**Floor-mounted six-axis arc-welding robot arm**

**Who needs it**
- Makers of frames and trailers who run their own welding cells and pay for their own repairs. They weld long work from one standing place.

**Performance**
- Reach 2,044 mm, from the base's turning axis to the wrist centre.
- Payload 6 kg, centred 150 mm ahead of the tool flange and 50 mm off its axis.
- Base turns at least 145° each way, the tool 180° each way.
- Base, shoulder and elbow at least 180°/s; wrist bend 240°/s.
- Returns to a taught point within 0.1 mm.
- The front 600 mm of the arm, torch cable included, passes an opening 230 wide and 200 high.
- At most 240 kg with wire feeder and torch, for the site crane.

**Must fit**
- Floor plate: M16 threads on a 310 mm circle, at 37.4°, 127.4°, 232.6° and 307.4° from straight ahead.
- Torch sensor: eight M4 and a 6 mm dowel on a 78 mm circle, round a 68 mm centring.
- Torch cable 30 mm thick; 1.2 mm wire from the cell's drum; welding supply 315 A at 60% duty.
- Separate 220 V control cabinet.

**Conditions**
- Two shifts a day, in spatter and dust. Moving cables last three years.
- No welding current through gears or bearings.
- The arm holds still when power fails. A runaway base, shoulder or elbow meets a solid stop.
- Axis positions survive a ten-minute battery change.

**Upkeep**
- Any motor, and any drive part that wears quickly, is changed on site with hand tools.
- A bent torch neck is replaced without re-teaching.

**Business**
- 400 a year. Build cost at most €9,000, without cabinet and welding supply.
- We machine, cut sheet and assemble in house. Foundries, forges, moulders, gear cutters, platers and printing bureaus nearby take outside work.

The designer's answer:

**What two metres of reach asks of each axis**

The worst static case is the arm stretched level. I estimate 29 kg for the lower arm, 34 for the elbow with feeder, 15 for the forearm and 5 for the wrist. About the shoulder (J2), with 6 kg at the tool:

9.81 × (29 × 0.35 + 34 × 0.92 + 15 × 1.45 + 5 × 1.93 + 6 × 2.15) ≈ 840 N·m.

The same sum about the elbow (J3) gives about 250 N·m. At the wrist, 6 × 9.81 × (0.106 + 0.15) = 15 N·m, and under 20 with the wrist's own weight. Off the tool axis it is 6 × 9.81 × 0.05 = 3 N·m.

| Axis | Needs, N·m | Drive rated / peak, N·m | Motor torque × ratio, before losses | Speed, °/s |
|---|---|---|---|---|
| J1 base | acceleration | 800 / 2,300 | 7.7 × 127 = 978 | 203 |
| J2 shoulder | 840 | 1,078 / 2,695 | 14.3 × 111 = 1,587 | 203 |
| J3 elbow | 250 | 400 / 1,029 | 4 × 126 = 504 | 214 |
| J4 forearm roll | 20 | 42 / 125 | 1.27 × 87.5 = 111 | 392 |
| J5 wrist bend | 20 | 33 / 73 | 0.64 × 87.5 = 56 | 276 |
| J6 tool | 3 | 7 / 21 | 0.64 × 13 = 8.3 | 1,356 |

J1 turns about 140 kg·m² at full stretch. Its peak torque gives 2,300 / 140 = 16.4 rad/s², so full speed takes 0.2 s.

**Getting torch and cable into a frame**

| Choice | Taken | Loses, and why |
|---|---|---|
| Torch cable | Through hollow forearm and wrist | Outside: bent at five diameters, a 30 mm cable stands 150 mm off the arm, and the opening is 230 |
| Wire feeder | Behind the elbow, about 1.2 m of torch cable | At the base: about 2.8 m to push wire through. The elbow feeder costs 5.6 × 9.81 × 0.83 = 46 N·m at J2 |
| Wrist motors | In the fork, with belts along its beams | Behind J4: two drive tubes round the cable, and a second bevel pair |
| Shoulder | Unbalanced | Spring balancer: 840 N·m already lies inside the reducer's 1,078, so it only adds cost and wear |
| Lower arm | One arm, on the right | Yoke with two arms: saves a twist of only 60 × 9.81 × 0.18 = 106 N·m |

The lengths follow: 155 mm from base axis to shoulder, 830 to the elbow, then a forearm 1,040 long and offset 200. Reach is 155 + 830 + √(1,040² + 200²) = 2,044 mm.

The forearm is two castings, a neck and a fork. The neck gives the wrist motors' leads room to twist. A fork damaged in a crash comes off without opening the J4 joint.

**Links light where the shoulder lifts them**

Base and turret are ductile iron: the shoulder doesn't lift them, and iron is stiff and cheap. The cast links beyond J2 are A356. In iron with the same walls, the lower arm of about 16 kg would gain 26 kg and take 215 kg to 241, past the limit.

Between its hubs the lower arm is a closed box with walls of about 10 mm, and it also houses the harness. About 520 mm up, J2's peak torque gives roughly 2,695 N·m / 110 cm³ = 25 MPa. Sand-cast A356-T6 yields at about 165, so stiffness and casting set the walls, not static strength; fatigue at the tapped holes and hub openings is still to be worked out.

Twelve M10 screws of class 12.9 hold it to the J2 output. Friction carries 12 × 45 kN × 0.12 × 0.061 m = 3,950 N·m, above the peak. Hardened washers spread the heads' load on the aluminium. Even so, 45 kN / 219 mm² = 205 MPa lies above its yield strength and may cost preload, of which the peak needs 31 kN. Each four screws need a shared steel plate, or a lower preload that still holds; neither is worked out yet, nor for the nine M10 screws at J3, which press as hard. The dowel only clocks the arm, in a radial slot, so that the pilot alone centres it.

**Play at the wire tip**

J1 to J3 use cycloidal reducers and J4 and J5 strain-wave units. A planetary box with 3 arcmin of play would let the wrist float 1.8 mm at full reach.

J6 must leave a 50 mm bore, so its motor drives a belt, mitre gears on the J5 axis and a 14-tooth pinion on a hollow 73-tooth gear. That gear is split and its halves are set against each other. Play is 0.01 / 36.5 in the spur mesh plus 0.02 / 12.5 / 5.2 through the mitres, 0.0006 rad in all. The contact tip's end lies 74 mm off the axis, which makes 0.04 mm.

**Cables that twist at the base**

The harness rises through a hollow J1. Cable rated for ±360° a metre needs 165 / 360 = 458 mm of free length. Clips in the base and on a post above the turret leave the shortest line, the gas hose, 522 mm, so it sees 316° a metre. Nothing may be tied between those clips.

At J4 a guide tube keeps the torch cable apart from the wrist motors' leads, which twist round it.

**Live wire, earthed arm**

Feeder, wire and torch neck are live. A laminate plate and bushes part the feeder from its bracket. At the tool there are two barriers: the sensor's plastic nose, then a laminate disc with bushes and a ceramic dowel. The wire conduit enters through a plastic fitting.

**Stops and brakes**

Every motor has a brake; at J2 it holds 24 × 111 = 2,664 N·m. Hardened pins in polyurethane sleeves stop J1 to J3 at the drives' peak torque. At J1 that is 2,300 / 0.162 = 14.2 kN. At J2 it is 33 kN, which bends the pin at 33,000 × 15 / 730 = 680 MPa; the hardening that bears this has yet to be specified.

**Making 400 a year for €9,000**

The cost aim rules out metal moulds for long cored links at this volume, so they are sand-cast. Only working faces are machined.

| Pieces | Material | Process and what it asks |
|---|---|---|
| Base, turret | ductile iron | sand-cast, milled; draft, 3 mm stock |
| Lower arm, elbow, neck, fork, covers, wrist | A356, links in T6 | sand-cast, machined; cores need openings |
| J1 and J6 gears | 16MnCr5 | hobbed, case-hardened; threads kept soft |
| J1 ring, tool flange, trunnion, cable tubes | C45 | turned |
| Large J4 and J5 pulleys, rear cover | 6061 | turned |
| J6 pulley with shaft | C45 | turned in one, so grooves and journal run true |
| Stop pins | 42CrMo4 | turned, hardened, ground |
| Brackets, dog, plates | S355, S235, DC01; zero marks in 5052 | laser-cut, some bent |
| Insulators | phenolic laminate | turned or sawn |
| Plug, tip holder | brass | turned |

Motors, reducers, bearings, belts, feeder and sensor are bought. J5 and J6 use the same type of motor, motor plate and motor pulley, and all three belts are 5M, 9 mm wide, which keeps spares few.

**Building and repairing it**

Assembly runs upward: J1 reducer, ring and turret; J2 and lower arm; elbow with J3; J4, neck and fork; the bench-built wrist; wrist motors and belts; harness; feeder and torch. Four eye bolts lift the folded arm. They are M10 and stick out sideways, so the slings pull across them, where they bear much less. Their capacity for 215 kg must be worked out before any lift, and swivel eyes fitted if it falls short.

Wrist motors and belts lie under two side covers, and slotted plates tension the belts. Notched plates on J1 to J5 and a pin at J6 give zero after a motor change. The torch neck's keyed plug seats one way only. The arm must be propped before the J2 or J3 motor comes out, as its brake goes with it. A prop can slip or be forgotten, so a yellow plate on both motors, and on every spare, calls for a mechanical lock, and no arm may be sold without one for both joints. Still to be worked out are the pose in which the locks go in, and seats on turret, lower arm and elbow that bear 840 N·m at J2 and 250 at J3 and clear the harness. The model has no locks yet.

**Check against the brief**

| Target | Verdict |
|---|---|
| Reach 2,044 mm | Met |
| 6 kg at the stated centre | Met statically on every axis |
| Turning ranges | Met: ±165° and ±220°; J1's stronger stop must leave at least ±145° |
| Speeds | Met: slowest main axis 203°/s, wrist bend 276°/s |
| 0.1 mm return | To be tested. J1 at full reach is the main risk. Teeth aren't ground after hardening, so J6 play is set at the tightest spot and grows elsewhere |
| 230 × 200 opening | Met with J4 level and the wrist straight: 200 × 171, for 680 mm behind the bend axis |
| 240 kg | Met by estimate: 215 kg |
| Floor plate, sensor, cable, supply | Met in size: four M16 on 310 mm, eight M4 and the dowel on 78 mm, 220 V motors; the guide tube leaves 32 mm for the cable. The 70 mm² welding lead carries an effective (rms) 315 × √0.6 = 244 A; its heat inside the harness is to be tested |
| Three years of cable life | To be tested. The upright run alone would see 432° a metre, so the bend in the base must take its share, or the post grow by 458 − 382 = 76 mm. J4 and J6 twist the torch cable by 190 + 220 = 410° in 1.2 m, so it must be rated for 342° a metre |
| Spatter and dust | Not shown. The side covers have no seal in the model yet, and the wrist motors lie open below, so their protection class must be settled |
| No current in gears | Met by layout; insulation to be tested |
| Holds still, solid stops | Holding still is met; a solid stop for a runaway axis is not met yet. A full-speed crash spoils pin, sleeve and dog. J1 then brings ½ × 140 × 3.54² = 877 J, or 62 mm of travel at 14.2 kN with the motor off. A runaway motor takes up those 14.2 kN by itself, so the stops of J1 to J3 must be sized for full speed and motor together, and crash-tested before the first delivery. J1 can give up 165 − 145 = 20° each way for this. That is 57 mm, over which its stop must bear 14.2 + 877 / 57 = 29.6 kN, plus the share of the spinning rotor and gears. What gives way over that length, and the same for J2 and J3, is still to be worked out. The model still has the stops sized for peak torque only. J2's stop acts about 17° past its range |
| Ten-minute battery change | To be tested. With the power off and no capacitor, the positions would go as soon as the battery is unplugged. The one on the battery board, of 0.47 F, drops 0.3 mA × 600 s / 0.47 F = 0.4 V, and whether the encoders bear that is to be tested |
| Motors and belts on site | Not met yet at J2 and J3, which lack their locks; to be tested at the other axes. For the J4 belt, the torch cable and wrist leads must be unplugged and passed through it |
| Torch neck without re-teaching | To be tested |
| €9,000 | Not costed. Sand castings, no balancer and shared wrist parts serve it. Quotes for drives and castings, and the machine hours for 400 a year, are needed before release |

One risk remains in production. The J6 gear's eight M3 threads are masked by hand before hardening, so every thread is gauged afterwards, and one gear of each lot is cut open to test how hard its threads are.

design.py (build123d, millimetres) builds the pieces and their assembly, and ends with product, the parts list, where each made piece names the folder of its shop programs. Its other words: bodies: what moves as one, the first standing still; joins: how the copies of a body hold; joints: a tree, each at 0 in the pose drawn; couples: gears, screws, belts and cables; cables: drawn only; order: each copy with the way it comes from, and how far; show: about six seconds of the product at work; stands: false if it is held, hung or bolted down; mounted: what a wall, door or bench holds; part_of: the larger machine; yearly: how many are made in a year; spec: the ratings, loads, sizes and flows of such a product; drives: what moves each axis; tools: tool points with their payload; tolerances: datums, sizes and fits that matter, by piece. Part 1 of 5:

FILE: design.py
"""Six-axis hollow-wrist arc-welding robot: 2,044 mm reach, 6 kg payload."""
import math
from functools import cache
from typing import NamedTuple

from build123d import *


O, X, Y, Z = Vector(0, 0, 0), Vector(1, 0, 0), Vector(0, 1, 0), Vector(0, 0, 1)
CUT = Mode.SUBTRACT

# ISO metric screws: pitch, clearance hole, head diameter, counterbore, key
METRIC = {3: (0.5, 3.4, 5.5, 6, 2.5), 4: (0.7, 4.5, 7, 8, 3), 5: (0.8, 5.5, 8.5, 10, 4), 6: (1, 6.6, 10, 11, 5), 8: (1.25, 9, 13, 15, 6),
          10: (1.5, 11, 16, 18, 8), 12: (1.75, 13.5, 18, 20, 10), 16: (2, 18, 24, 32, 14)}
WASHERS = {10: (10.5, 20, 2), 12: (13, 24, 2.5), 16: (17, 30, 3)}  # ISO 7089
DRILL_POINT = 0.3  # height of a 118 degree point, in diameters
SLIP = 0.04  # clearance of a pilot, off the shaft
NIP = 0.016  # N7 seat of a bearing's outer ring
LEAD = 0.5  # lead-in chamfer
STOCK = 3  # machining stock on castings
CLAMP_GAP = 0.2  # left open, so that the screws clamp a bearing's ring


# ---------------------------------------------------------------- sketch planes and patterns
def level(z):
    """Sketch plane with x and y."""
    return Plane.XY.offset(z)


def side(y):
    """Sketch plane with x and z."""
    return Plane((0, y, 0), x_dir=X, z_dir=-Y)


def station(x):
    """Sketch plane with y and z."""
    return Plane((x, 0, 0), x_dir=Y, z_dir=X)


def facing(at, way, x=None):
    """Plane through a point, square to a direction."""
    return Plane(at, x_dir=x or (Y if abs(Vector(way).X) > 0.7 else X), z_dir=way)


def seated(at, way, x=None):
    """Place of a piece whose own z axis points that way."""
    return facing(at, way, x).location


def polar(r, angle, centre=(0, 0)):
    return centre[0] + r * math.cos(math.radians(angle)), centre[1] + r * math.sin(math.radians(angle))


def ring(count, d, first=0, centre=(0, 0)):
    return [polar(d / 2, first + 360 * k / count, centre) for k in range(count)]


def grid(us, vs):
    return [(u, v) for u in us for v in vs]


def on(plane, points):
    return tuple(plane.from_local_coords(p[:2]) for p in points)


def rect(u0, u1, v0, v1, r=0):
    return [(u0, v0, r), (u1, v0, r), (u1, v1, r), (u0, v1, r)]


def octagon(u, v, corner, r=0, centre=(0, 0)):
    """Half sizes u and v, with the corners cut off."""
    half = [(u, corner - v), (u, v - corner), (u - corner, v), (corner - u, v)]
    return [(centre[0] + s * a, centre[1] + s * b, r) for s in (1, -1) for a, b in half]


def both_sides(half):
    """An outline that is symmetric about its u axis."""
    return half + [(c[0], -c[1], *c[2:]) for c in reversed(half)]


def turns(corners):
    """Each corner (u, v, radius) with the directions in and out, and the angle that it turns through."""
    points = [Vector(*c[:2]) for c in corners]
    for k, c in enumerate(corners):
        a, b = (points[k] - points[k - 1]).normalized(), (points[(k + 1) % len(points)] - points[k]).normalized()
        yield points[k], (c[2] if len(c) > 2 else 0), a, b, math.atan2(a.cross(b).Z, a.dot(b))


def inset(corners, d):
    """The same outline, d further in."""
    hand = math.copysign(1, sum(t[4] for t in turns(corners)))
    moved = [(p + Z.cross(a + b) * (hand * d / (1 + a.dot(b))), r and max(r - d * hand * math.copysign(1, turn), 0.5)) for p, r, a, b, turn in turns(corners)]
    return [(p.X, p.Y, r) for p, r in moved]


def outline(corners, plane=Plane.XY):
    """Sketch through corners (u, v) or (u, v, radius)."""
    ends, edges = [], []
    for p, r, a, b, turn in turns(corners):
        reach = r * math.tan(abs(turn) / 2)
        ends.append((p - a * reach, a, p + b * reach))
    for k, (start, way, end) in enumerate(ends):
        if (start - ends[k - 1][2]).length > 1e-5:
            edges.append(Edge.make_line(ends[k - 1][2], start))
        if (end - start).length > 1e-5:
            edges.append(Edge.make_tangent_arc(start, way, end))
    return Face(Wire(edges)).moved(plane.location)


def flowing(rows, count):
    """Rows at even steps, on curves that pass through the given ones and never overshoot them."""
    rates = [[(v - u) / (b[0] - a[0]) for u, v in zip(a, b)] for a, b in zip(rows, rows[1:])]
    slopes = [rates[0], *([2 * p * q / (p + q) if p * q > 0 else 0 for p, q in zip(a, b)] for a, b in zip(rates, rates[1:])), rates[-1]]
    for i in range(count):
        s = rows[0][0] + (rows[-1][0] - rows[0][0]) * i / (count - 1)
        k = max(j for j in range(len(rows) - 1) if rows[j][0] <= s)
        h = rows[k + 1][0] - rows[k][0]
        t = (s - rows[k][0]) / h
        yield [(1 + 2 * t) * (1 - t) ** 2 * a + t * (1 - t) ** 2 * h * p + t * t * (3 - 2 * t) * b + t * t * (t - 1) * h * q
               for a, b, p, q in zip(rows[k], rows[k + 1], slopes[k], slopes[k + 1])]


# ---------------------------------------------------------------- features, added to the part that is being built
def prism(plane, corners, start, end, mode=Mode.ADD):
    """Extrudes an outline from plane(start) to plane(end)."""
    way = plane(end).origin - plane(start).origin
    extrude(outline(corners, plane(start)), amount=way.length, dir=way.normalized(), mode=mode)


def tiers(plane, corners, *steps, mode=Mode.ADD):
    """Lofts an outline through steps (place, inset): draft and bevels."""
    loft([outline(inset(corners, d), plane(at)) for at, d in steps], ruled=True, mode=mode)


def spin(corners, at=O, way=Z, mode=Mode.ADD):
    """Revolves a profile of (radius, height) about an axis."""
    frame = facing(at, way)
    revolve(outline(corners, Plane(at, x_dir=frame.x_dir, z_dir=-frame.y_dir)), Axis(at, way), mode=mode)


def rod(d, start, end, at=O, way=Z, bore=0, mode=Mode.ADD):
    spin(rect(bore / 2, d / 2, start, end), at, way, mode)


def boss(d, length, at, way, draft=3, edge=2, mode=Mode.ADD):
    """Cast boss with its top at a point, widening toward its root."""
    spin([(0, -length), (d / 2 + length * math.tan(math.radians(draft)), -length), (d / 2, 0, edge), (0, 0)], at, way, mode)


class Holes(NamedTuple):
    """Holes that start at the spots and run against the way; kind: drill, tap, ream or flat (a counterbore)."""
    spots: tuple
    way: Vector
    d: float
    depth: float
    kind: str = "drill"
    beyond: float = 1  # how much deeper than the reamer its drill goes
    sink: float = 0  # depth of a 90 degree countersink below the spots

    @property
    def pilot(self):
        """Diameter and full depth of the drill."""
        if self.kind == "tap":
            pitch = METRIC[self.d][0]
            return round(self.d - pitch + 0.01, 1), self.depth + 2 * pitch
        return (self.d - (0.2 if self.d <= 13 else 0.5), self.depth + self.beyond) if self.kind == "ream" else (self.d, self.depth)

    def tools(self):
        d, depth = self.pilot
        step = [(self.d / 2, -self.depth)] + [(d / 2, -self.depth)] * (d < self.d) + [(d / 2, -depth)] * (depth > self.depth)
        mouth = [(self.d / 2 + self.sink, 0)] + [(self.d / 2, -self.sink)] * (self.sink > 0)
        profile = [(0, 0), *mouth, *step, (0, -depth - DRILL_POINT * d * (self.kind != "flat"))]
        tool = Solid.revolve(outline(profile, Plane.XZ), 360, Axis.Z)
        return [tool.moved(seated(p, self.way)) for p in self.spots]


class Seat(NamedTuple):
    """Milled round face or bore, from the middle of its floor; cored: the hole that is there before; fit: it takes a pilot or bearing."""
    at: Vector
    way: Vector
    d: float
    height: float
    cored: float = 0
    fit: bool = False

    def tools(self):
        r, h = self.d / 2, self.height
        mouth = [(r, h - LEAD), (r + LEAD, h)] if self.fit else [(r, h)]
        return [Solid.revolve(outline([(0, 0), (r, 0), *mouth, (0, h)], Plane.XZ), 360, Axis.Z).moved(seated(self.at, self.way))]


class Pad(NamedTuple):
    """Milled flat: all that stands within the outline, up to a height above the plane, is cut away."""
    plane: Plane
    way: Vector
    corners: list
    height: float

    def tools(self):
        return [Solid.extrude(outline(self.corners, self.plane), self.way * self.height)]


class Port(NamedTuple):
    """Grease port: M8 for a plug or a nipple, then 5 mm through a wall of that depth."""
    at: Vector
    way: Vector
    depth: float
    sink: float = LEAD

    def holes(self):
        return [Holes((self.at,), self.way, 8, 11, "tap", sink=self.sink), Holes((self.at,), self.way, 5, self.depth + 1)]


def machine(features):
    for feature in features:
        add(feature.tools(), mode=CUT)


class Screws(NamedTuple):
    """ISO 4762 cap screws: the spots under their heads, the way that the heads point, and the thickness that they clamp."""
    spots: tuple
    way: Vector
    size: int
    length: int
    grip: float

    def clear(self, above=0):
        return Holes(tuple(p + self.way * above for p in self.spots), self.way, METRIC[self.size][1], self.grip + above + 0.5)

    def sunk(self, depth):
        return Holes(tuple(p + self.way * depth for p in self.spots), self.way, METRIC[self.size][3], depth, "flat")

    def tapped(self, depth=0):
        depth = depth or math.ceil(self.length - self.grip + 1.5 * METRIC[self.size][0])
        return Holes(tuple(p - self.way * self.grip for p in self.spots), self.way, self.size, depth, "tap")

    def within(self, place):
        """The same screws in the coordinates of the piece that stands at that place."""
        frame = Plane(place)
        return self._replace(spots=tuple(frame.to_local_coords(p) for p in self.spots), way=frame.to_local_coords(frame.origin + self.way))

    @property
    def name(self):
        return f"ISO4762 M{self.size}x{self.length}"

    def copies(self, link):
        return [link * seated(p, self.way) * make_cap_screw(self.size, self.length) for p in self.spots]

    def washers(self, link):
        return [link * seated(p, -self.way) * make_ring(*WASHERS[self.size]) for p in self.spots]


class Servo(NamedTuple):
    """Catalogue sizes of an AC servo motor with brake and encoder; z = 0 is its flange, and the shaft points up."""
    flange: float
    plate: float
    length: float
    cap: tuple
    pilot: tuple
    circle: float
    screw: int
    shaft: tuple
    key: float
    rotor: tuple

    @property
    def power_socket(self):
        """Where the plug for the windings and the brake sits, and the way that it faces."""
        if self.flange > 60:
            return Vector(self.flange * 0.57, 0, -self.length * 0.8), -Z
        return Vector(self.flange / 2, 12, -self.length - 7), X

    @property
    def encoder_socket(self):
        return Vector(self.cap[0] / 2 + 7, -6 * (self.flange <= 60), -self.length - self.cap[1] / 2), X


class Reducer(NamedTuple):
    """Catalogue sizes of a reducer, as (diameter, length); z = 0 is the seat of its flange, and the output points up."""
    flange: tuple
    spigot: tuple
    barrel: tuple
    output: tuple
    stack: tuple = ()  # cycloidal units: underside of the hold flange, underside and top of the discs
    bore: float = 0
    cranks: float = 0


class Gear(NamedTuple):
    module: float
    teeth: int
    shift: float = 0
    backlash: float = 0.08

    @property
    def tip(self):
        return self.module * (self.teeth + 2 + 2 * self.shift)


# ---------------------------------------------------------------- axes and pose
J2_X, J2_Z = 155, 460
ARM_LENGTH, ELBOW_OFFSET, FOREARM_LENGTH, FLANGE_X = 830, 200, 1040, 106
ARM_LEAN, FOREARM_DROOP, WRIST_BEND = 71, 3, 83
FLOOR_PLATE = 16  # the feet stand on the cell's floor plate, into which the anchor bolts go
BASE = TURRET = Pos(0, 0, FLOOR_PLATE)
ARM = TURRET * Pos(J2_X, 0, J2_Z) * Rot(0, -ARM_LEAN, 0)  # z runs up the lower arm
ELBOW = Pos((ARM * Pos(0, 0, ARM_LENGTH)).position) * Rot(0, FOREARM_DROOP, 0)  # origin on J3, x forward
FOREARM = ELBOW * Pos(0, 0, ELBOW_OFFSET)  # x is the J4 axis
WRIST = FOREARM * Pos(FOREARM_LENGTH, 0, 0) * Rot(0, WRIST_BEND, 0)  # origin on J5, x is the J6 axis

# ---------------------------------------------------------------- bought drives
J1_SERVO = Servo(130, 14, 190, (84, 28), (110, 5), 145, 8, (22, 57), 6, (64, 65))
J2_SERVO = Servo(150, 16, 196, (84, 28), (130, 4), 175, 10, (28, 58), 8, (76, 90))
J3_SERVO = Servo(130, 14, 122, (84, 28), (110, 5), 145, 8, (22, 57), 6, (64, 34))
J4_SERVO = Servo(60, 8, 98, (46, 22), (50, 3), 70, 4, (14, 30), 5, (30, 44))
WRIST_SERVO = Servo(60, 8, 78, (46, 22), (50, 3), 70, 4, (11, 30), 4, (30, 26))  # J5 and J6
J1_REDUCER = Reducer((250, 22), (208, 20), (208, 14), (178, 48), (-10, 5, 23), 72, 116)
J2_REDUCER = Reducer((244, 22), (200, 18), (208, 28), (178, 56), (-7, 10, 32), 42, 104)
J3_REDUCER = Reducer((159, 18), (130, 14), (130, 10), (110, 34), (-7, 1, 13), 36, 68)
J4_REDUCER = Reducer((142, 19), (120, 56), (118, 8), (110, 35))
J5_REDUCER = Reducer((88, 6), (72, 15), (56, 2), (64, 19))  # its spigot is on the output side
J1_WHEEL, J1_PINION = Gear(2, 78), Gear(2, 22)
J6_GEAR, J6_PINION = Gear(1, 73, -0.3, 0.05), Gear(1, 14, 0.3, 0.05)
J6_PLAY = 0.01  # left in the spur mesh once the gear's two halves are set against each other
MITRE, MITRE_FACE, MITRE_SEAT, MITRE_BORE, MITRE_FLAT = Gear(1.25, 20, 0, 0.01), 5.5, (9, 22), 8, 3.3
MITRE_SHIM = (8.1, 12.5, 0.5)  # chosen in steps of 0.02, to set the lapped pair's play
BELT_PITCH, BELT_WIDTH, BELT_BACK, PITCH_LINE = 5, 9, 1.7, 0.57  # HTD 5M
GROOVE_WIDTH, GROOVE_DEPTH, PULLEY_WIDTH = 3, 2.1, 11
PULLEY_START = 17  # from a motor's flange to its pulley's teeth
J4_TEETH, J5_TEETH, J6_TEETH = (32, 56), (16, 28), (16, 40)
SMALL_BEARING, INPUT_BEARING, SUPPORT_BEARING, J6_BEARING = (10, 19, 5), (10, 22, 6), (45, 58, 7), (70, 86, 8)  # 6800, 6900, 6809, crossed roller
SMALL_SEAT, INPUT_SEAT = SMALL_BEARING[1] - NIP, INPUT_BEARING[1] - NIP
SPACER = (10.1, 12.6)  # between the inner rings on each mitre shaft
SEAL = (55, 63, 5)
BUFFER = (32, 22)
STOP_D, STOP_HEIGHT, STOP_DEPTH, STOP_PRESS = 20, 22.5, 30, 0.04  # the pin in each buffer: above its seat, and in the casting
DOWEL = (8, 20)  # clocks the turret, and the lower arm on each reducer
BORE = 50  # clear through J1, J4 and J6
TUBE_D, TUBE_LENGTH, TUBE_COLLAR, TUBE_SEAT, TUBE_PRESS = 55, 160, (59, 3), 18, 0.07
HOOP_D, HOOP_WIDTH, CLIP_REACH, CLIP_THREAD = 46, 16, 33, 8  # harness clips: from the wall to the middle, and into the wall


def buffer_screws(seats, way):
    """With their washers they keep the buffers on the stop pins, and bear none of the blow."""
    return Screws(tuple(p + way * (STOP_HEIGHT + WASHERS[12][2]) for p in seats), way, 12, 20, WASHERS[12][2])


def stop_sockets(seats, way, beyond=1):
    return Holes(seats, way, STOP_D, STOP_DEPTH, "ream", beyond)


def dowel_slot(dowel, axis, way):
    """Points at the joint's axis, so that the pilot alone centres and the dowel only clocks."""
    half, depth, out = DOWEL[0] / 2 + 0.01, DOWEL[1] / 2 + 1, dowel - axis
    return Pad(facing(dowel - way * depth, way, out - way * out.dot(way)), way, rect(-half - 1, half + 1, -half, half, half), depth)


# ---------------------------------------------------------------- base
FOOT_Z, BASE_TOP, BOX_TOP, BOX_REAR = 32, 150, 166, -242
FOOT = both_sides([(152, 98, 6), (98, 150, 6), (-228, 150, 6), (-247, 131, 6)])
FOOT_PADS = [[(151, 55, 5), (151, 97, 5), (97, 149, 5), (58, 149, 5), (58, 100, 5), (100, 55, 5)], rect(-130, -58, 100, 149, 5), rect(-244, -205, 60, 126, 5)]
SIDE_RIB = [(30, 64, 146), (BASE_TOP + STOCK, 48, 135)]  # height, half length, half width
BASE_CONE, RIB_BLENDS = (137, 133), (13, 6)  # radii at these two heights
FRONT_RIB = [both_sides([(150, 42), (100, 60)]), both_sides([(144, 26), (100, 44)])]
REAR_WEB = [rect(-160, -60, -87, 87), rect(-160, -60, -66, 66)]
REAR_BOX = [(30, both_sides([(-112, 89, 6), (-170, 147, 6), (-228, 147, 6), (-246, 129, 6)])),
            (BOX_TOP - 3, both_sides([(-116, 58, 6), (-180, 122, 6), (-231, 122, 6), (-243, 110, 6)]))]
BASE_ROOM = [(0, -8), (127, -8), (123, 86, 8), (101, 102, 5), (101, 160), (0, 160)]
REAR_ROOM = [(-8, both_sides([(-143, 108, 8), (-174, 139, 8), (-236, 139, 8)])), (BOX_TOP - 12, both_sides([(-143, 72, 8), (-184, 112, 8), (-232, 112, 8)]))]
BASE_TUNNEL = rect(-66, 66, -8, 88, 8)
BASE_WINDOW = rect(-95, 95, 24, 135, 8)
ANCHORS = [(94, -123), (-94, -123), (123, 94), (-94, 123), (123, -94), (94, 123)]  # the first four are in use
J1_SEAT_Z = BASE_TOP - J1_REDUCER.flange[1]
J1_AT = Pos(0, 0, J1_SEAT_Z)
J1_CASE_SCREWS = Screws(on(level(BASE_TOP), ring(16, 233, 7)), Z, 10, 40, J1_REDUCER.flange[1])
J1_STOP = (Vector(-165, 0, BOX_TOP - 1),)
J1_BUFFER_SCREW = buffer_screws(J1_STOP, Z)
ZERO_SCREW = Screws((Vector(143, 0, 135),), X, 6, 8, 0)
ZERO_PLATE = [(127, -14, 1), (143, -14, 2), (143, -1.5), (141, 0), (143, 1.5), (143, 14, 2), (127, 14, 1)]
INDEX_PLATE = (12, 18, 2)
ZERO_PLATE_SCREWS = Screws(on(level(BASE_TOP + INDEX_PLATE[2]), grid((135,), (-8, 8))), Z, 4, 8, INDEX_PLATE[2])
ANCHOR_BOLTS = Screws(on(level(FOOT_Z + 2), ANCHORS[:4]), Z, 16, FOOT_Z + 2 + FLOOR_PLATE, FOOT_Z + 2)
EARTH_SCREW = Screws((Vector(-144.5, -45, 112),), -X, 6, 12, 1.5)
BASE_CLIP = Vector(-133, 0, BASE_TUNNEL[2][1])
RATING_PLATE, RATING_Z = (64, 80, 0.8), 96
RIB_LEAN = math.atan2(SIDE_RIB[0][2] - SIDE_RIB[1][2], SIDE_RIB[1][0] - SIDE_RIB[0][0])
RATING_AT = Pos(0, (RATING_Z - SIDE_RIB[0][0]) * math.tan(RIB_LEAN) - SIDE_RIB[0][2], RATING_Z) * Rot(90 - math.degrees(RIB_LEAN), 0, 0)
RIVET, RATING_RIVETS = (2, 5), grid((-28, 28), (-36, 36))

PANEL, PANEL_T = rect(-108, 108, 17, 143, 6), 4
PANEL_SCREWS = Screws(on(station(BOX_REAR - PANEL_T), grid((-102, 102), (28, 80, 132))), -X, 5, 12, PANEL_T)
CONNECTORS, CONNECTOR_Z, CONNECTOR_CUTOUT, CONNECTOR_HOLES = (-72, -20), 80, (35, 82), (32, 103)  # size 16B bulkhead
CONNECTOR_SCREWS = Screws(on(station(BOX_REAR - PANEL_T - 4), [(y + u, CONNECTOR_Z + v) for y in CONNECTORS for u, v in grid(*[(-h / 2, h / 2) for h in CONNECTOR_HOLES])]), -X, 4, 8, 4)
WELD_SOCKET, WELD_SOCKET_D = (26, 44), 24
COUPLINGS, COUPLING_D, COUPLING_TAIL, HOSE_D = [(19, 82), (47, 75)], 16, 20, 8  # for the gas and for J1's spent grease
J1_DRAIN, DRAIN_ELBOW = (-57, 47), (12, 20)  # in the reducer's floor; the elbow's drop and reach
BOARD, BOARD_HOLES, BOARD_CENTRE, STANDOFF = (64, 44, 1.6), grid((-27, 27), (-17, 17)), (60, 110), 8
BOARD_PLUGS, PLUG_PITCHES = (-18, 18), (2.5, 2)  # JST XH to the encoders and JST PH from the battery, so that neither lead fits the other socket
BOARD_AT = seated((BOX_REAR + STANDOFF, *BOARD_CENTRE), X)
CAPACITOR = (21.5, 8)  # diameter and height; it feeds the encoders while the battery is changed
BOARD_SCREWS = Screws(on(Plane(BOARD_AT).offset(BOARD[2]), BOARD_HOLES), X, 3, 8, BOARD[2])
BATTERY, BATTERY_CENTRE = (34, 30, 17), (77, 54)
BATTERY_AT = seated((BOX_REAR, *BATTERY_CENTRE), X)
BATTERY_SCREWS = Screws(on(station(BOX_REAR + 3), [(BATTERY_CENTRE[0], BATTERY_CENTRE[1] + v) for v in (-20, 20)]), X, 3, 6, 3)

# ---------------------------------------------------------------- J1 ring and gears
RING_D, RING_BOTTOM, RING_TOP, RING_FLOOR, RING_ROOM, RING_BORE = 266, 168, 222, 186, 170, 96
RING_PILOT = (180, 4)  # centres the turret
J1_OUTPUT_Z = J1_SEAT_Z + J1_REDUCER.output[1]
J1_CENTRES = J1_WHEEL.module * (J1_WHEEL.teeth + J1_PINION.teeth) / 2
WHEEL_Z, WHEEL_WIDTH, WHEEL_BORE = 200, 16, 70
PINION_WIDTH, PINION_HUB, PINION_ROOM = 18, (38, 46), J1_PINION.tip + 6
J1_OUTLET = Port(Vector(-RING_D / 2, 0, RING_FLOOR + 7), -X, (RING_D - RING_ROOM) / 2)  # empties the gear room
J1_OUTPUT_SCREWS = Screws(on(level(RING_FLOOR), [polar(71, a + b) for a in (30, 150, 270) for b in (-20, 0, 20)]), Z, 12, 30, RING_FLOOR - J1_OUTPUT_Z)
WHEEL_SCREWS = Screws(on(level(WHEEL_Z + WHEEL_WIDTH), ring(6, 82)), Z, 5, 25, WHEEL_WIDTH)
J1_INDEX = Vector(RING_D / 2 - 1, 0, RING_BOTTOM + 9)

# ---------------------------------------------------------------- turret
DECK_Z, DECK_REAR = 254, -110  # the rear flat lets it onto the mill
RELIEF_Z = 236  # top of the J1 gear room
DECK_RELIEF = [(0, 210), (84, 210), (82, RELIEF_Z, 5), (0, RELIEF_Z)]
J1_INLET = Port(Vector(-60, -10, DECK_Z), Z, DECK_Z - RELIEF_Z)
J2_HOUSING_R, J2_FACE_Y, J2_SEAT_Y, J2_FLOOR_Y, J2_MOTOR_Y = 135, -112, -94, -74, -56
TURRET_SIDE = [(20, 238, 4), (162, 238, 4), (162, 256, 15), (J2_X + J2_HOUSING_R, 412, J2_HOUSING_R - 1),
               (J2_X + J2_HOUSING_R, J2_Z + J2_HOUSING_R, J2_HOUSING_R - 1), (J2_X - J2_HOUSING_R, J2_Z + J2_HOUSING_R, J2_HOUSING_R - 1)]
TURRET_LAYERS = [(J2_FACE_Y, 7), (J2_FACE_Y + 3, 4), (-87, 0), (64, 3)]
TURRET_HOLLOW = [(0, DECK_Z), (140, DECK_Z, 10), (274, 416, 118), (274, 620), (0, 620)]  # the front wall grows out of the deck and braces the J2 housing
TURRET_FAR_EDGE = [(J2_MOTOR_Y + 2, 620), (J2_MOTOR_Y + 2, 516, 20), (6, 484, 20), (10, 390, 40), (60, 284, 20), (60, 230), (90, 230), (90, 620)]
TURRET_STEPS = [(-120, 250), (-108, 256), (-102, 272, 4), (-86, 275, 4), (-78, 296, 10), (-78, 312, 8), (-120, 331)]
TURRET_CHEEK = [(234, [(166, -46), (84, -122), (270, -122)]), (330, [(236, -86), (206, -122), (270, -122)])]
TURRET_LUG = [(112, 580), (152, 580), (148, 602, 3), (116, 602, 3)]
J1_MOTOR_AT = seated((0, J1_CENTRES, DECK_Z + 2), -Z, Y)
J1_MOTOR_PAD = rect(-66, 66, J1_CENTRES - 66, J1_CENTRES + 66, 12)
PINION_AT = Pos(0, J1_CENTRES, WHEEL_Z - 1) * Rot(0, 0, 90)
PINION_SCREW_Z = 37
TURRET_SCREWS = Screws(on(level(DECK_Z - 13), [polar(112, a) for a in (-15, 15, 40, 135, 148, 212, 232, 256)]), Z, 12, 40, DECK_Z - 13 - RING_TOP)
TURRET_DOWELS = on(level(RING_TOP), [(112, 0)])
J2_AT = seated((J2_X, J2_SEAT_Y, J2_Z), -Y)
J2_MOTOR_AT = seated((J2_X, J2_MOTOR_Y, J2_Z), -Y, Z)
J2_OUTLET = Port(Vector(J2_X, J2_MOTOR_Y, J2_Z - 88), Y, J2_MOTOR_Y - J2_FLOOR_Y)
J2_CASE_SCREWS = Screws(on(side(J2_SEAT_Y - J2_REDUCER.flange[1]), ring(12, 226, 15, (J2_X, J2_Z))), -Y, 10, 40, J2_REDUCER.flange[1])
J2_INPUT_SCREW = Screws(on(Plane(J2_AT).offset(J2_REDUCER.stack[2] + 1), [(0, 0)]), -Y, 8, 30, 13)
J2_STOP = on(side(-138), [polar(146, 238, (J2_X, J2_Z))])
J2_BUFFER_SCREW = buffer_screws(J2_STOP, -Y)
EYE_Z = 239
EYES = Holes(on(side(-128), [(-47, EYE_Z), (47, EYE_Z)]), -Y, 10, 20, "tap")
# With the two on the left, the four eyes surround the folded robot's centre of gravity
LEFT_EYE, REAR_EYE = EYES._replace(spots=(Vector(50, 186, EYE_Z),), way=Y), EYES._replace(spots=(Vector(-108, 130, EYE_Z),), way=-X)
DOG_X, DOG_T, DOG_HALF, DOG_TOP, DOG_BOTTOM, DOG_PLAY = 158, 10, 43, 258, 170, 0.3
DOG = [(hand * u, v, r) for hand in (-1, 1) for u, v, r in [(17, DOG_BOTTOM, 4), (17, 196, 20), (26, 234, 4), (DOG_HALF, 238, 2), (DOG_HALF, DOG_TOP, 7)][::hand]]
DOG_SCREWS = Screws(on(station(DOG_X + DOG_T), grid((-32, -16, 16, 32), (248,))), X, 8, 20, DOG_T)
WIRE_INLET, INLET_HEIGHT = Vector(-14, 4, 577), 50
POST_X, POST_Y, POST_HALF, POST_FOOT = 22, -72, 18, (355, 432)  # the conduit post's seat on the turret's rear
BRACKET_T, BRACKET_R = 5, 7.5
POST_SCREWS = Screws(on(station(POST_X - BRACKET_T), grid((POST_Y,), (370, 410))), -X, 8, 16, BRACKET_T)
POST_CLIP, POST_STUD = Vector(POST_X - BRACKET_T, -35, 480), 14  # upper end of the length of harness that J1 twists, clear of the wire inlet
CLAMP_AT = Pos(-32, -92, DECK_Z)
CLAMP_SCREWS = Screws(on(level(DECK_Z + 4), [(-32 + u, -76) for u in (-14, 14)]), Z, 6, 12, 4)


def motor_screws(servo, place, length):
    """Four screws through a servo's flange."""
    frame = Plane(place)
    return Screws(on(frame.offset(-servo.plate), ring(4, servo.circle, 45)), -frame.z_dir, servo.screw, length, servo.plate)


J1_MOTOR_SCREWS, J2_MOTOR_SCREWS = motor_screws(J1_SERVO, J1_MOTOR_AT, 25), motor_screws(J2_SERVO, J2_MOTOR_AT, 30)

# ---------------------------------------------------------------- lower arm
ARM_PARTING, ARM_WALL = -160, 9
# along the arm, half width, inner face, outer face, height of the rib, corner radius
ARM_ROWS = [(0, 105, -144, -232, 0.4, 12), (80, 98, -144, -254, 0.4, 15), (170, 88, -146, -266, 0.4, 20), (310, 74, -145, -260, 0.5, 22), (400, 66, -142, -245, 3, 22),
            (520, 60, -137, -231, 4, 22), (680, 62, -124, -215, 4, 20), (760, 69, -110, -207, 2, 14), (ARM_LENGTH, 73, -106, -200, 0.4, 9)]
ARM_TAPER, ARM_RIB = 0.14, 20
J2_OUTPUT_Y, HUB_FLOOR_Y = J2_SEAT_Y - J2_REDUCER.output[1], -176
HUB_RECESS = [(-81, -81, 79), (81, -81, 79), (81, 20, 120), (56, 136, 44), (-56, 136, 44), (-81, 20, 120)]
J3_SEAT_Y = -78
J3_OUTPUT_Y, TOP_FLOOR_Y = J3_SEAT_Y - J3_REDUCER.output[1], -135
TOP_RECESS = [(-55, ARM_LENGTH + 55, 54), (-55, ARM_LENGTH - 14, 60), (-36, 726, 14), (36, 726, 14), (55, ARM_LENGTH - 14, 60), (55, ARM_LENGTH + 55, 54)]
ARM_WASHER = WASHERS[10][2]
J2_OUTPUT_SCREWS = Screws(on(side(HUB_FLOOR_Y - ARM_WASHER), [polar(r, a + b) for a in (30, 150, 270) for r, b in ((48, 0), (64, -18), (64, 18), (69, 0))]), -Y, 10, 45,
                          J2_OUTPUT_Y - HUB_FLOOR_Y + ARM_WASHER)
J3_OUTPUT_SCREWS = Screws(on(side(TOP_FLOOR_Y - ARM_WASHER), ring(9, 84, 30, (0, ARM_LENGTH))), -Y, 10, 40, J3_OUTPUT_Y - TOP_FLOOR_Y + ARM_WASHER)
ARM_DOWELS = on(side(J2_OUTPUT_Y), [polar(76, 180)]) + on(side(J3_OUTPUT_Y), [polar(42, 170, (0, ARM_LENGTH))])  # between the planet gears, where an anvil reaches the hold flange
ARM_MARKS = [Vector(-103, -151, 0), Vector(69, -113, ARM_LENGTH)]  # seats of the index plates of J2 and J3
ARM_NOTCHES = (Vector(84, -232, 60), Vector(59, -190, 762))  # tapped seats in the front rim
J2_VENT, J2_INLET = (Port(p, -Y, J2_OUTPUT_Y - HUB_FLOOR_Y) for p in on(side(HUB_FLOOR_Y), [polar(58, 98), polar(58, 330)]))
J3_INLET = Port(Vector(0, TOP_FLOOR_Y, ARM_LENGTH + 24), -Y, J3_OUTPUT_Y - TOP_FLOOR_Y)  # under the hub cap
GREASE_CHANNEL, ARM_CLIPS = (8, 3), (178, 706)  # width and depth; the harness clips, along the arm
ARM_FIXINGS = [*((x, z, 5) for x, z in grid((-33, 33), (215, 280))), *((0, z, 8) for z in ARM_CLIPS)]  # for the user's hoses, and for the clips: x, z, thread
HUB_CAP = [(0, 0), (13, 0), (14, 1), (14, 36), (52, 36), (53, 37), (53, 40), (52, 41), (24, 41), (24, 68), (22, 70), (0, 70)]
HUB_CAP_AT = seated((0, TOP_FLOOR_Y, ARM_LENGTH), -Y)

# ---------------------------------------------------------------- elbow
J3_AT = seated((0, J3_SEAT_Y, 0), -Y)
J3_MOTOR_Y = 8
J3_MOTOR_AT = seated((0, J3_MOTOR_Y, 0), -Y, X)
J3_BOSS = [(0, -J3_MOTOR_Y - 2), (87, -J3_MOTOR_Y - 2, 2), (88, 0), (85, 2 - J3_SEAT_Y, 2), (0, 2 - J3_SEAT_Y)]
J3_OUTLET = Port(Vector(0, -30, -88), -Z, 36, 1.5)
J3_ROOM = [(0, -16), (52, -16), (52, 1), (57, 1), (57, 64), (62, 64), (62, 86), (0, 86)]
# x, near side, far side, underside, top, corner radius
STRUT_ROWS = [(10, -72, 7, -82, 78, 10), (70, -62, 7, -62, 67, 18), (130, -55, 11, -34, 60, 22), (185, -55, 17, -7, 57, 22), (225, -56, 19, 8, 60, 20)]
ELBOW_BOX = [(182, 24, 16), (208, -4, 16), (316, 20, 16), (338, 48, 16), (338, 160, 16), (182, 160, 16)]
BOX_ROOM = [(194, 28, 6), (212, 8, 6), (310, 30, 6), (326, 51, 6), (326, 121, 6), (304, 121, 4), (304, 146, 6), (194, 146, 6)]
BOX_LAYERS = [(-62, 13), (-50, 1.6), (0, 0), (18, 0.6), (22, 4)]
BELT_CASE, BELT_ROOM = rect(182.5, 230, 58, 150, 12), rect(195, 221, 67, 140, 6)
J4_REAR_X, J4_FRONT_X, J4_SEAT_X, J4_HALF, ELBOW_WALL = 186, 356, 326, 85, 7
J4_SECTION = [(0, 289), (-42, 288, 14), (-J4_HALF, 248, 14), (-J4_HALF, 156, 14), (-44, 114, 14), (0, 113), (44, 114, 14), (J4_HALF, 156, 14), (J4_HALF, 248, 14), (42, 288, 14)]
J4_BEVEL = 1.5  # cast, so that milling the rear face leaves no square edge
J4_PLAN = [(181, 0), (184, -100), (357, -100), (360, 0), (357, 100), (184, 100)]
J4_ROOM = [(0, 176), (48, 176), (48, 194), (74, 194, 8), (74, 290, 8), (57, 302, 3), (57, J4_SEAT_X + 2), (70, J4_SEAT_X + 2), (70, 366), (0, 366)]
J4_AT = seated((J4_SEAT_X, 0, ELBOW_OFFSET), X)
J4_MOTOR_Z, MOTOR_PLATE_T = 102, 4
J4_MOTOR_AT = seated((J4_REAR_X - MOTOR_PLATE_T, 0, J4_MOTOR_Z), X, -Y)
J4_INPUT_X = 236
J4_PULLEY_X = J4_REAR_X - MOTOR_PLATE_T + PULLEY_START
MOTOR_WINDOW = 63
J3_CASE_SCREWS = Screws(on(side(J3_SEAT_Y - J3_REDUCER.flange[1]), ring(16, 146, 180 / 16)), -Y, 6, 30, J3_REDUCER.flange[1])
J3_INPUT_SCREW = Screws(on(Plane(J3_AT).offset(J3_REDUCER.stack[2] + 1), [(0, 0)]), -Y, 8, 60, 43)
J3_MOTOR_SCREWS = motor_screws(J3_SERVO, J3_MOTOR_AT, 30)
J4_CASE_SCREWS = Screws(on(station(J4_SEAT_X + J4_REDUCER.flange[1]), ring(12, 132, 15, (0, ELBOW_OFFSET))), X, 5, 30, J4_REDUCER.flange[1])
J4_PULLEY_SCREWS = Screws(on(station(J4_PULLEY_X), ring(6, 67, 0, (0, ELBOW_OFFSET))), -X, 4, 45, J4_INPUT_X - J4_PULLEY_X)
J4_PLATE_SLOTS = grid((-39, 39), (2, -20))
J4_PLATE_SCREWS = Screws(on(Plane(J4_MOTOR_AT), J4_PLATE_SLOTS), -X, 4, 12, MOTOR_PLATE_T)
REAR_COVER = (120, 6, 11)  # diameter, plate, hub
REAR_COVER_AT = seated((J4_REAR_X, 0, ELBOW_OFFSET), -X)
REAR_COVER_SCREWS = Screws(on(station(J4_REAR_X - REAR_COVER[1]), ring(4, 109, 45, (0, ELBOW_OFFSET))), -X, 4, 12, REAR_COVER[1])
LEAD_OUTLET = Vector(J4_REAR_X, -54, 152)
J3_STOPS = on(side(-96), [polar(108, 37), polar(108, 70)])  # the second, which ends the upward swing
J3_BUFFER_SCREW = buffer_screws(J3_STOPS, -Y)
STOP_WEB = [(10, 60), (80, 30), (88, 66), (40, 104), (24, 89), (10, 89)]
J4_MOTOR_ROOM = rect(-35, 35, J4_MOTOR_Z - 36, J4_MOTOR_Z + 36, 5)  # keeps the stops' bosses clear of the motor over all of its slots
TOP_PAD = [(190, 280), (272, 280), (252, 298, 6), (190, 298, 4)]
COLLAR, COLLAR_FACE = (62, 38, 10), Vector(232, -86, 84)
COLLAR_SCREWS = Screws(tuple(COLLAR_FACE + Vector(0, -COLLAR[2] + 2, v) for v in (-25, 25)), -Y, 4, 16, COLLAR[2] - 2)
SHEET_T, LAMP_T = 2, 5
SIDE_PLATE = [(274, 111, 4), (310, 111, 2), (310, 121, 2), (350, 121, 4), (350, 160, 4), (274, 160, 4)]
SIDE_PLATE_Y = -J4_HALF - 1
SIDE_PLATE_SCREWS = Screws(on(side(SIDE_PLATE_Y - SHEET_T), [(280, 117), (280, 154), (344, 154), (344, 127)]), -Y, 4, 8, SHEET_T)
BOTTOM_FACE = Plane((263, -20, 11), x_dir=(math.cos(math.radians(13)), 0, math.sin(math.radians(13))), z_dir=(math.sin(math.radians(13)), 0, -math.cos(math.radians(13))))
BOTTOM_COVER, BOTTOM_WINDOW = octagon(51, 34, 12, 3), rect(-37, 37, -25, 25, 8)
BOTTOM_SCREWS = Screws(on(BOTTOM_FACE.offset(SHEET_T), grid((-44, 44), (-16, 16))), BOTTOM_FACE.z_dir, 4, 8, SHEET_T)
JUNCTION = (52, 42, 22)
STRUT_OUTLET, LAMP_OUTLET = Vector(98, -24, -46), Vector(290, 24, 62)
LAMP_X, LAMP_SPOT = 335, (112, 138)
LAMP_BRACKET = [(-24, 88, 3), (2, 88, 3), (2, 55, 4), (102, 108, 20), (140, 134, 12), (112, 166, 12), (62, 106, 10), (-24, 106, 3)]
LAMP_SCREWS = Screws(on(station(LAMP_X + LAMP_T), [(-14, 97), (9, 68)]), X, 5, 12, LAMP_T)
INDEX_Y = -J4_HALF
SIDE_WINDOW = rect(287, 305, 122, 146, 5)

# wire feeder
FEEDER_PAD_Z, BRACKET_TOP, FEEDER_Z, BRACKET_X, BRACKET_Y = 90, 126, 130, (-140, 14), (-70, -20, 56)
FEEDER_PLATE = ((-146, 20), (-10, 60))  # insulates the feeder: x and y
FEEDER_BUSH = (10.2, 14, 28, 3, 8)  # bore, shank, collar, its thickness, and the shank's length
BRACKET_SCREWS = Screws(on(level(FEEDER_PAD_Z + BRACKET_T), grid((-16, 4), (-57, -42))[::3]), Z, 8, 16, BRACKET_T)
FEEDER_GRIP = FEEDER_Z - BRACKET_TOP + BRACKET_T + FEEDER_BUSH[3] + WASHERS[10][2]
FEEDER_SCREWS = Screws(on(level(FEEDER_Z - FEEDER_GRIP), grid((-120, -78), (26,))), -Z, 10, 25, FEEDER_GRIP)
FEEDER_SLOT = (28, FEEDER_BUSH[1] + 0.6)
FEEDER_X, FEEDER_FACE_Y, FEEDER_TOP = (-156, 72), -80, 307
FEEDER_WINDOW = [(12, 264, 10), (12, 214, 6), (40, 187, 6), (93, 187, 12), (93, 264, 10)]  # from the middle of the cover
FEED_ROLLS, ROLL_D, WIRE_Y, FEEDER_WALL_Y = (-88, -36), 34, -18, -4
FEEDER_MIDDLE, FEEDER_NOSE = sum(FEEDER_X) / 2, 96

# ---------------------------------------------------------------- neck and fork
NECK_REAR, NECK_FRONT, NECK_WALL, NECK_BORE = 358, 555, 5.5, 58
# x, half width, underside, top, fullness of the section
NECK_ROWS = [(NECK_REAR - 2, 83, -83, 83, 2), (374, 82, -82, 79, 2), (398, 80, -77, 63, 2.2), (425, 77, -72, 54, 2.6), (470, 74, -69, 53, 2.7),
             (505, 75, -71, 57, 2.5), (536, 78, -78, 75, 2.1), (NECK_FRONT + 2, 79, -79, 79, 2)]
J4_OUTPUT_X = J4_SEAT_X + J4_REDUCER.output[1]
NECK_FLOORS = (375, 537)
NECK_SCREWS = Screws(on(station(NECK_FLOORS[0]), ring(8, 82, 22.5)), X, 6, 25, NECK_FLOORS[0] - J4_OUTPUT_X)
FORK_FLOOR = 575
FORK_SCREWS = Screws(on(station(FORK_FLOOR), ring(8, 84)), X, 6, 30, FORK_FLOOR - NECK_FRONT)
FORK_DOWELS = on(station(NECK_FRONT), [(-44, -40)])
CENTRING_D, CENTRING_DEPTH, LEAD_R = 66, 10, 24  # the ring between neck and fork, its seat in each, and where the motor leads pass it
GUIDE_D, GUIDE_WALL, GUIDE_X = 35, 1.5, (184, 580)
FORK_HALF, COVER_HALF, FORK_RIM, COVER_WALL, FORK_DRAFT = 80, 97, 7, 4, 1.7
FORK_SIDE = [(587, 0, 150), (593, 51, 8), (655, 86, 14), (735, 85, 200), (985, 53, 400), (1073, 52, 22), (1094, 22, 36), (1094, -22, 36), (1073, -53, 22),
             (1030, -53, 100), (850, -31, 700), (602, -60, 8)]
FORK_FLANGE = [(0, NECK_FRONT - 2), (79, NECK_FRONT - 2), (79, 572, 14), (60, 622), (0, 622)]
FORK_GAP = both_sides([(1120, 62), (880, 62, 100), (815, 55, 100), (FORK_FLOOR, 55, 8)])
FORK_GAP_SIDE = [(570, -50), (626, -50), (626, -100), (1130, -100), (1130, 120), (832, 120), (832, 51, 3), (824, 51, 3), (822, 67, 3), (735, 78, 100),
                 (657, 79, 10), (604, 50, 10), (570, 50)]
POCKET_FLOOR, MOTOR_SEAT_Y = 69, 61
MOTOR_Z, J5_MOTOR_X, J6_MOTOR_X = 36, 687, 753  # for belts of 820 and 720
J5_MOTOR_AT = seated((J5_MOTOR_X, -MOTOR_SEAT_Y, MOTOR_Z), -Y, -Z)
J6_MOTOR_AT = seated((J6_MOTOR_X, MOTOR_SEAT_Y, MOTOR_Z), Y, -Z)
PLATE_SLOTS = grid((-13, 13), (-39, 39))
J5_PLATE_SCREWS, J6_PLATE_SCREWS = (Screws(on(Plane(at).offset(MOTOR_PLATE_T), PLATE_SLOTS), Plane(at).z_dir, 4, 10, MOTOR_PLATE_T) for at in (J5_MOTOR_AT, J6_MOTOR_AT))
J4_MOTOR_SCREWS, J5_MOTOR_SCREWS, J6_MOTOR_SCREWS = (motor_screws(servo, at, 12) for servo, at in ((J4_SERVO, J4_MOTOR_AT), (WRIST_SERVO, J5_MOTOR_AT), (WRIST_SERVO, J6_MOTOR_AT)))
COVER_SPOTS = [(600, 46), (609, -51), (745, 76), (730, -37), (894, 57), (888, -29), (1075, 37), (1075, -37)]
NEAR_COVER_SCREWS, FAR_COVER_SCREWS = (Screws(on(side(s * (FORK_HALF + 9)), COVER_SPOTS), Y * s, 4, 16, 9) for s in (-1, 1))
COVER_FLUTES = [((622, -25), 92), ((646, -26), 104), ((670, -27), 114)]  # lower end and length
FLUTE_ANGLE, FLUTE_WIDTH = 44, 9
COVER_CREASE = [(742, -30, -22, -10, 0.2), (830, -25, 14, 56, 2.6), (940, -35, 8, 50, 3), (1060, -44, 1, 44, 3), (1084, -16, 0, 16, 0.3)]  # x, lower edge, ridge, upper edge, height
TIP = (FOREARM_LENGTH, 0)
J5_INDEX_AT = Pos(max(c[0] for c in FORK_SIDE) + FORK_DRAFT, 0, 0) * Rot(0, 0, -math.degrees(math.atan2(FORK_DRAFT, FORK_HALF + 2))) * seated(Y * -66, X)
J5_SEAT_Y, J5_BOSS_Y, SUPPORT_SEAT_Y = -66, -51, 68
J5_AT = seated((FOREARM_LENGTH, J5_SEAT_Y, 0), Y)
J5_CASE_SCREWS = Screws(on(side(J5_SEAT_Y - J5_REDUCER.flange[1]), ring(8, 81, 22.5, TIP)), -Y, 4, 14, J5_REDUCER.flange[1])
PULLEY_Y = MOTOR_SEAT_Y + PULLEY_START
J5_HUB = (28, 2)
J5_PULLEY_AT = seated((FOREARM_LENGTH, -PULLEY_Y + J5_HUB[1], 0), -Y)
J5_PULLEY_SCREWS = Screws(on(side(-PULLEY_Y - 7), ring(4, 19, 45, TIP)), -Y, 3, 12, 7)
SUPPORT_R, TRUNNION_R = (SUPPORT_BEARING[1] - NIP) / 2, (SUPPORT_BEARING[0] - 0.02) / 2  # the inner ring slides on the trunnion
SUPPORT_Z, SUPPORT_FLOAT = -4.5, 0.5  # clear of the trunnion's shoulder: the J5 reducer alone sets the wrist along its axis
SUPPORT_RING = [(25, -6.5), (32.5, -6.5), (33 - SLIP / 2, -6), (33 - SLIP / 2, 0), (42, 0), (42, 3.5), (41.5, 4), (29.5, 4), (SUPPORT_R, 3.5), (SUPPORT_R, SUPPORT_Z), (25, SUPPORT_Z)]
SUPPORT_AT = seated((FOREARM_LENGTH, SUPPORT_SEAT_Y, 0), Y)
SUPPORT_SCREWS = Screws(on(side(SUPPORT_SEAT_Y + 4), ring(4, 76, 0, TIP)), Y, 3, 10, 4)

# ---------------------------------------------------------------- wrist
WRIST_HALF, WRIST_HEIGHT, WRIST_CORNER, WRIST_REAR, WRIST_FRONT, CAP_T = 57, 53, 31, 53, 88, 10
J6_CAP = octagon(WRIST_HALF, WRIST_HEIGHT, WRIST_CORNER, 5)
J5_OUTPUT_Y = J5_SEAT_Y + J5_REDUCER.output[1]
UPRIGHT_Y, COLUMN_Y = (-49, -36), (24, 59.5)
UPRIGHT = both_sides([(62, 38), (40, 41, 40), (-41, 41, 40)])
UPRIGHT_ROOT = [(WRIST_REAR + 1, UPRIGHT_Y[1] + 9), (WRIST_REAR + 1, UPRIGHT_Y[1] - 1), (22, UPRIGHT_Y[1] - 1)]
INDEX_LUG = [(-18, 34), (18, 34), (11, 52, 1.5), (-11, 52, 1.5)]
COLUMN = both_sides([(62, 26), (34, 18, 20), (14, 24, 20), (-24, 24, 23.5)])
J6_CENTRES = J6_GEAR.module * (J6_GEAR.teeth + J6_PINION.teeth) / 2
GEAR_X, GEAR_WIDTH, GEAR_FLOOR, SEAL_X, MITRE_ROOM = 70, 6, 68, 57, 28  # the width is that of each half
GEAR_SPLIT, GEAR_FRONT = GEAR_X + GEAR_WIDTH, GEAR_X + 2 * GEAR_WIDTH
GEAR_CIRCLE, GEAR_PILOT, GEAR_HEADS = 61, 53, 96
GEAR_SET = J6_GEAR.backlash + J6_PINION.backlash - J6_PLAY  # the front half leads by this, along the pitch circle
BEARING_X = GEAR_FRONT + SHEET_T
PINION_BEARINGS, PINION_TEETH = (MITRE_SEAT[1], GEAR_FLOOR - SMALL_BEARING[2]), (GEAR_X - 0.5, GEAR_FRONT - 0.5)
WRIST_PORTS = [Port(Vector(GEAR_SPLIT, 0, -WRIST_HEIGHT - 0.8), -Z, 14), Port(Vector(0, 42, -24), -Z, 10)]  # to the spur and the mitre gears
J6_ZERO = Vector(95, 0, -WRIST_HEIGHT)  # a 3 mm pin goes through the cap into the flange at J6's zero
GUARD = (54, 60, 2)  # body, flange and its thickness
WRIST_SCREWS = Screws(on(side(UPRIGHT_Y[1]), [polar(27.5, a) for a in (70, 114, 158, 202, 246, 290)]), Y, 4, 18, UPRIGHT_Y[1] - J5_OUTPUT_Y)
TRUNNION_AT = seated((0, COLUMN_Y[1], 0), Y)
TRUNNION_BEARINGS = (J6_CENTRES + MITRE_SEAT[1] - COLUMN_Y[1], 20)  # the outer one lies under the belt
TRUNNION_SCREWS = Screws(on(side(COLUMN_Y[1] + 11), [polar(18, a) for a in (60, 120, 240, 300)]), Y, 3, 16, 11)
CAP_X = WRIST_FRONT + CLAMP_GAP
CAP_AT = seated((CAP_X, 0, 0), X)
CAP_SCREWS = Screws(on(station(CAP_X + CAP_T), [polar(50, a + b) for a in (45, 135, 225, 315) for b in (-12, 0, 12)]), X, 4, 18, CAP_T + CLAMP_GAP)
GEAR_SCREWS = Screws(on(station(GEAR_HEADS), ring(8, GEAR_CIRCLE, 22.5)), X, 3, 25, GEAR_HEADS - GEAR_SPLIT)
FLANGE_D, FLANGE_T, FLANGE_NECK, INSULATOR_T, TOOL_CIRCLE = 88, 7, 74.6, 6, 78
TOOL_PILOT = (68, 2.5)  # recess in the flange and in the sensor, for the insulator's two spigots
SENSOR_X, SENSOR_SEAT = FLANGE_X + INSULATOR_T, 131.5
BUSH = (4.2, 5.5, 9, 3, 25)  # bore, shank, collar, its thickness, and the shank's length, which ends inside the insulator
SENSOR_SCREWS = Screws(on(station(SENSOR_SEAT + BUSH[3]), ring(8, TOOL_CIRCLE)), X, 4, 35, SENSOR_SEAT + BUSH[3] - FLANGE_X)
TOOL_DOWEL, TOOL_PIN = on(station(FLANGE_X), [polar(TOOL_CIRCLE / 2, 22.5)]), (6, 16)

NOSE_X, NECK_START, TORCH_D, TORCH_WALL, TORCH_R, SLEEVE_T = 270, 250, 16, 3.5, 60, 1
TORCH_RUNS = [(46, 8), (72, -39), (53, 0)]  # straight length, then the bend after it
PLUG_D, PLUG_X, PLUG_KEY, GAS_BORE = 20, (224, 262), (4, 8), 8  # the neck's plug, and the width and length of its keyway
PLUG_GROOVES = [(8.8, 235, 237), (9, 240, 247)]  # radius, from, to: for the O-ring and for the set screw
HOLDER_D, HOLDER_LENGTH, HOLDER_STUB, TIP_LENGTH, TIP_STUB = 19, 30, (10, 9), 66, 7


# ================================================================ castings
@cache
def base_form():
    with BuildPart() as part:
        tiers(level, FOOT, (8, 0), (FOOT_Z - 2, 0.6), (FOOT_Z, 2.6))
        for corners in FOOT_PADS:
            for hand in (1, -1):
                tiers(level, [(u, v * hand, r) for u, v, r in corners], (-STOCK, 1), (8, 0.4))
        for (z, u, v), radius, blend, *ribs in zip(SIDE_RIB, BASE_CONE, RIB_BLENDS, FRONT_RIB, REAR_WEB):
            with BuildSketch(level(z)) as plan:
                Circle(radius)
                Rectangle(2 * u, 2 * v)
                for corners in ribs:
                    Polygon(*corners, align=None)
                fillet(plan.vertices(), blend)
        loft(ruled=True)
        box_top = REAR_BOX[1]
        loft([outline(corners, level(z)) for z, corners in (*REAR_BOX, (BOX_TOP, inset(box_top[1], 3)))], ruled=True)
    return part.part


@cache
def base_room():
    """Open underneath."""
    with BuildPart() as part:
        spin(BASE_ROOM)
        loft([outline(corners, level(z)) for z, corners in REAR_ROOM], ruled=True)
        prism(station, BASE_TUNNEL, -160, -90)
        prism(station, BASE_WINDOW, -252, -225)
        boss(52, 34, J1_STOP[0] - Z * (STOP_DEPTH + 12), -Z, mode=CUT)
    return part.part


BASE_UNDERSIDE = [Pad(level(0), -Z, inset([(u, v * hand, 2) for u, v, _ in corners], -9), STOCK + 1) for corners in FOOT_PADS for hand in (1, -1)]
BASE_TOPSIDE = [Pad(level(BASE_TOP), Z, rect(-90, 170, -160, 160), STOCK + 1), Seat(Z * BASE_TOP, Z, 274, 17, 200), Seat(Z * J1_SEAT_Z, Z, J1_REDUCER.flange[0] + 1, J1_REDUCER.flange[1], 200),
                Seat(Z * 100, Z, J1_REDUCER.spigot[0], J1_SEAT_Z - 100, 200, True), Seat(J1_STOP[0], Z, BUFFER[0] + 4, 2),
                J1_CASE_SCREWS.tapped(), stop_sockets(J1_STOP, Z), ZERO_PLATE_SCREWS.tapped()]
BASE_ANCHORS = [Holes(on(level(FOOT_Z), ANCHORS), Z, METRIC[16][3], 1, "flat"), Holes(on(level(FOOT_Z - 1), ANCHORS), Z, METRIC[16][1], FOOT_Z + STOCK)]
BASE_REAR = [Pad(station(BOX_REAR), -X, rect(-150, 150, -12, BOX_TOP + 12, 12), 6), PANEL_SCREWS.tapped(13)]
BASE_FRONT = [ZERO_SCREW.sunk(4), ZERO_SCREW.tapped()]
BASE_INSIDE = [EARTH_SCREW.tapped(), Holes((BASE_CLIP,), -Z, 8, CLIP_THREAD + 3, "tap")]
RIVET_HOLES = Holes(on(Plane(RATING_AT), RATING_RIVETS), Plane(RATING_AT).z_dir, *RIVET)


def make_base():
    with BuildPart() as part:
        add(base_form())
        add(base_room(), mode=CUT)
        machine(BASE_UNDERSIDE + BASE_TOPSIDE + BASE_ANCHORS + BASE_REAR + BASE_FRONT + BASE_INSIDE + [RIVET_HOLES])
    return part.part


@cache
def turret_deck():
    with BuildPart() as part:
        spin([(0, RING_TOP - STOCK), (RING_D / 2, RING_TOP - STOCK), (RING_D / 2 - 1, DECK_Z, 3), (0, DECK_Z)])
        prism(side, [(DECK_REAR, RING_TOP - 5), (DECK_REAR + 1, DECK_Z + 2), (-140, DECK_Z + 2), (-140, RING_TOP - 5)], -100, 100, CUT)
        tiers(level, J1_MOTOR_PAD, (RING_TOP - STOCK, -1), (DECK_Z + 2 + STOCK, 0))
    return part.part


@cache
def turret_casting():
    with BuildPart() as part:
        tiers(side, TURRET_SIDE, *TURRET_LAYERS)
        prism(side, TURRET_HOLLOW, J2_MOTOR_Y + 2, 90, CUT)
        prism(station, TURRET_FAR_EDGE, 0, 300, CUT)
        prism(station, TURRET_STEPS, 0, 300, CUT)
        loft([outline(corners, level(z)) for z, corners in TURRET_CHEEK], ruled=True, mode=CUT)
        prism(side, TURRET_LUG, J2_FACE_Y + 6, -68)
        boss(42, 64, J2_STOP[0] - Y * 2, -Y, draft=1)
        add(turret_deck())
        for eyes, length in ((EYES, 20), (LEFT_EYE, 34), (REAR_EYE, 48)):
            for eye in eyes.spots:
                boss(27, length, eye + eyes.way * 2, eyes.way, edge=1)
        spin([(0, -40), (62, -40), (62, -17), (97, -17, 3), (97, 3), (118, 3, 3), (118, 22), (0, 22)], Plane(J2_AT).origin, -Y, CUT)
        rod(124, -45, -35, Plane(J2_AT).origin, -Y, mode=CUT)
        spin(DECK_RELIEF, mode=CUT)
        rod(TUBE_D - 6, 230, 260, mode=CUT)
        spin([(0, 210), (PINION_ROOM / 2, 210), (PINION_ROOM / 2, RELIEF_Z - 4), (J1_SERVO.pilot[0] / 2 - 3, RELIEF_Z - 3, 4), (J1_SERVO.pilot[0] / 2 - 3, 262), (0, 262)], Y * J1_CENTRES, mode=CUT)
    return part.part


TURRET_UNDERSIDE = [Pad(level(RING_TOP), -Z, rect(-125, 145, -145, 178, 25), STOCK + 1), dowel_slot(TURRET_DOWELS[0], O, -Z),
                    Holes(TURRET_SCREWS.tapped().spots, -Z, METRIC[12][1], DECK_Z - RING_TOP + 1), Seat(Z * (RING_TOP + RING_PILOT[1] + 1), -Z, RING_PILOT[0], RING_PILOT[1] + 1, 160, True)]
TURRET_TOPSIDE = [Pad(level(DECK_Z + 2), Z, inset(J1_MOTOR_PAD, -4), STOCK + 1), Seat(Vector(0, J1_CENTRES, DECK_Z - 5), Z, J1_SERVO.pilot[0], 7, 100, True),
                  Seat(Z * (DECK_Z - 1), Z, 64, 2, 46), Seat(Z * 234, Z, TUBE_D, DECK_Z - 235, 46, True), J1_MOTOR_SCREWS.tapped()]
TURRET_SINKS = [TURRET_SCREWS.sunk(20), CLAMP_SCREWS.tapped()]
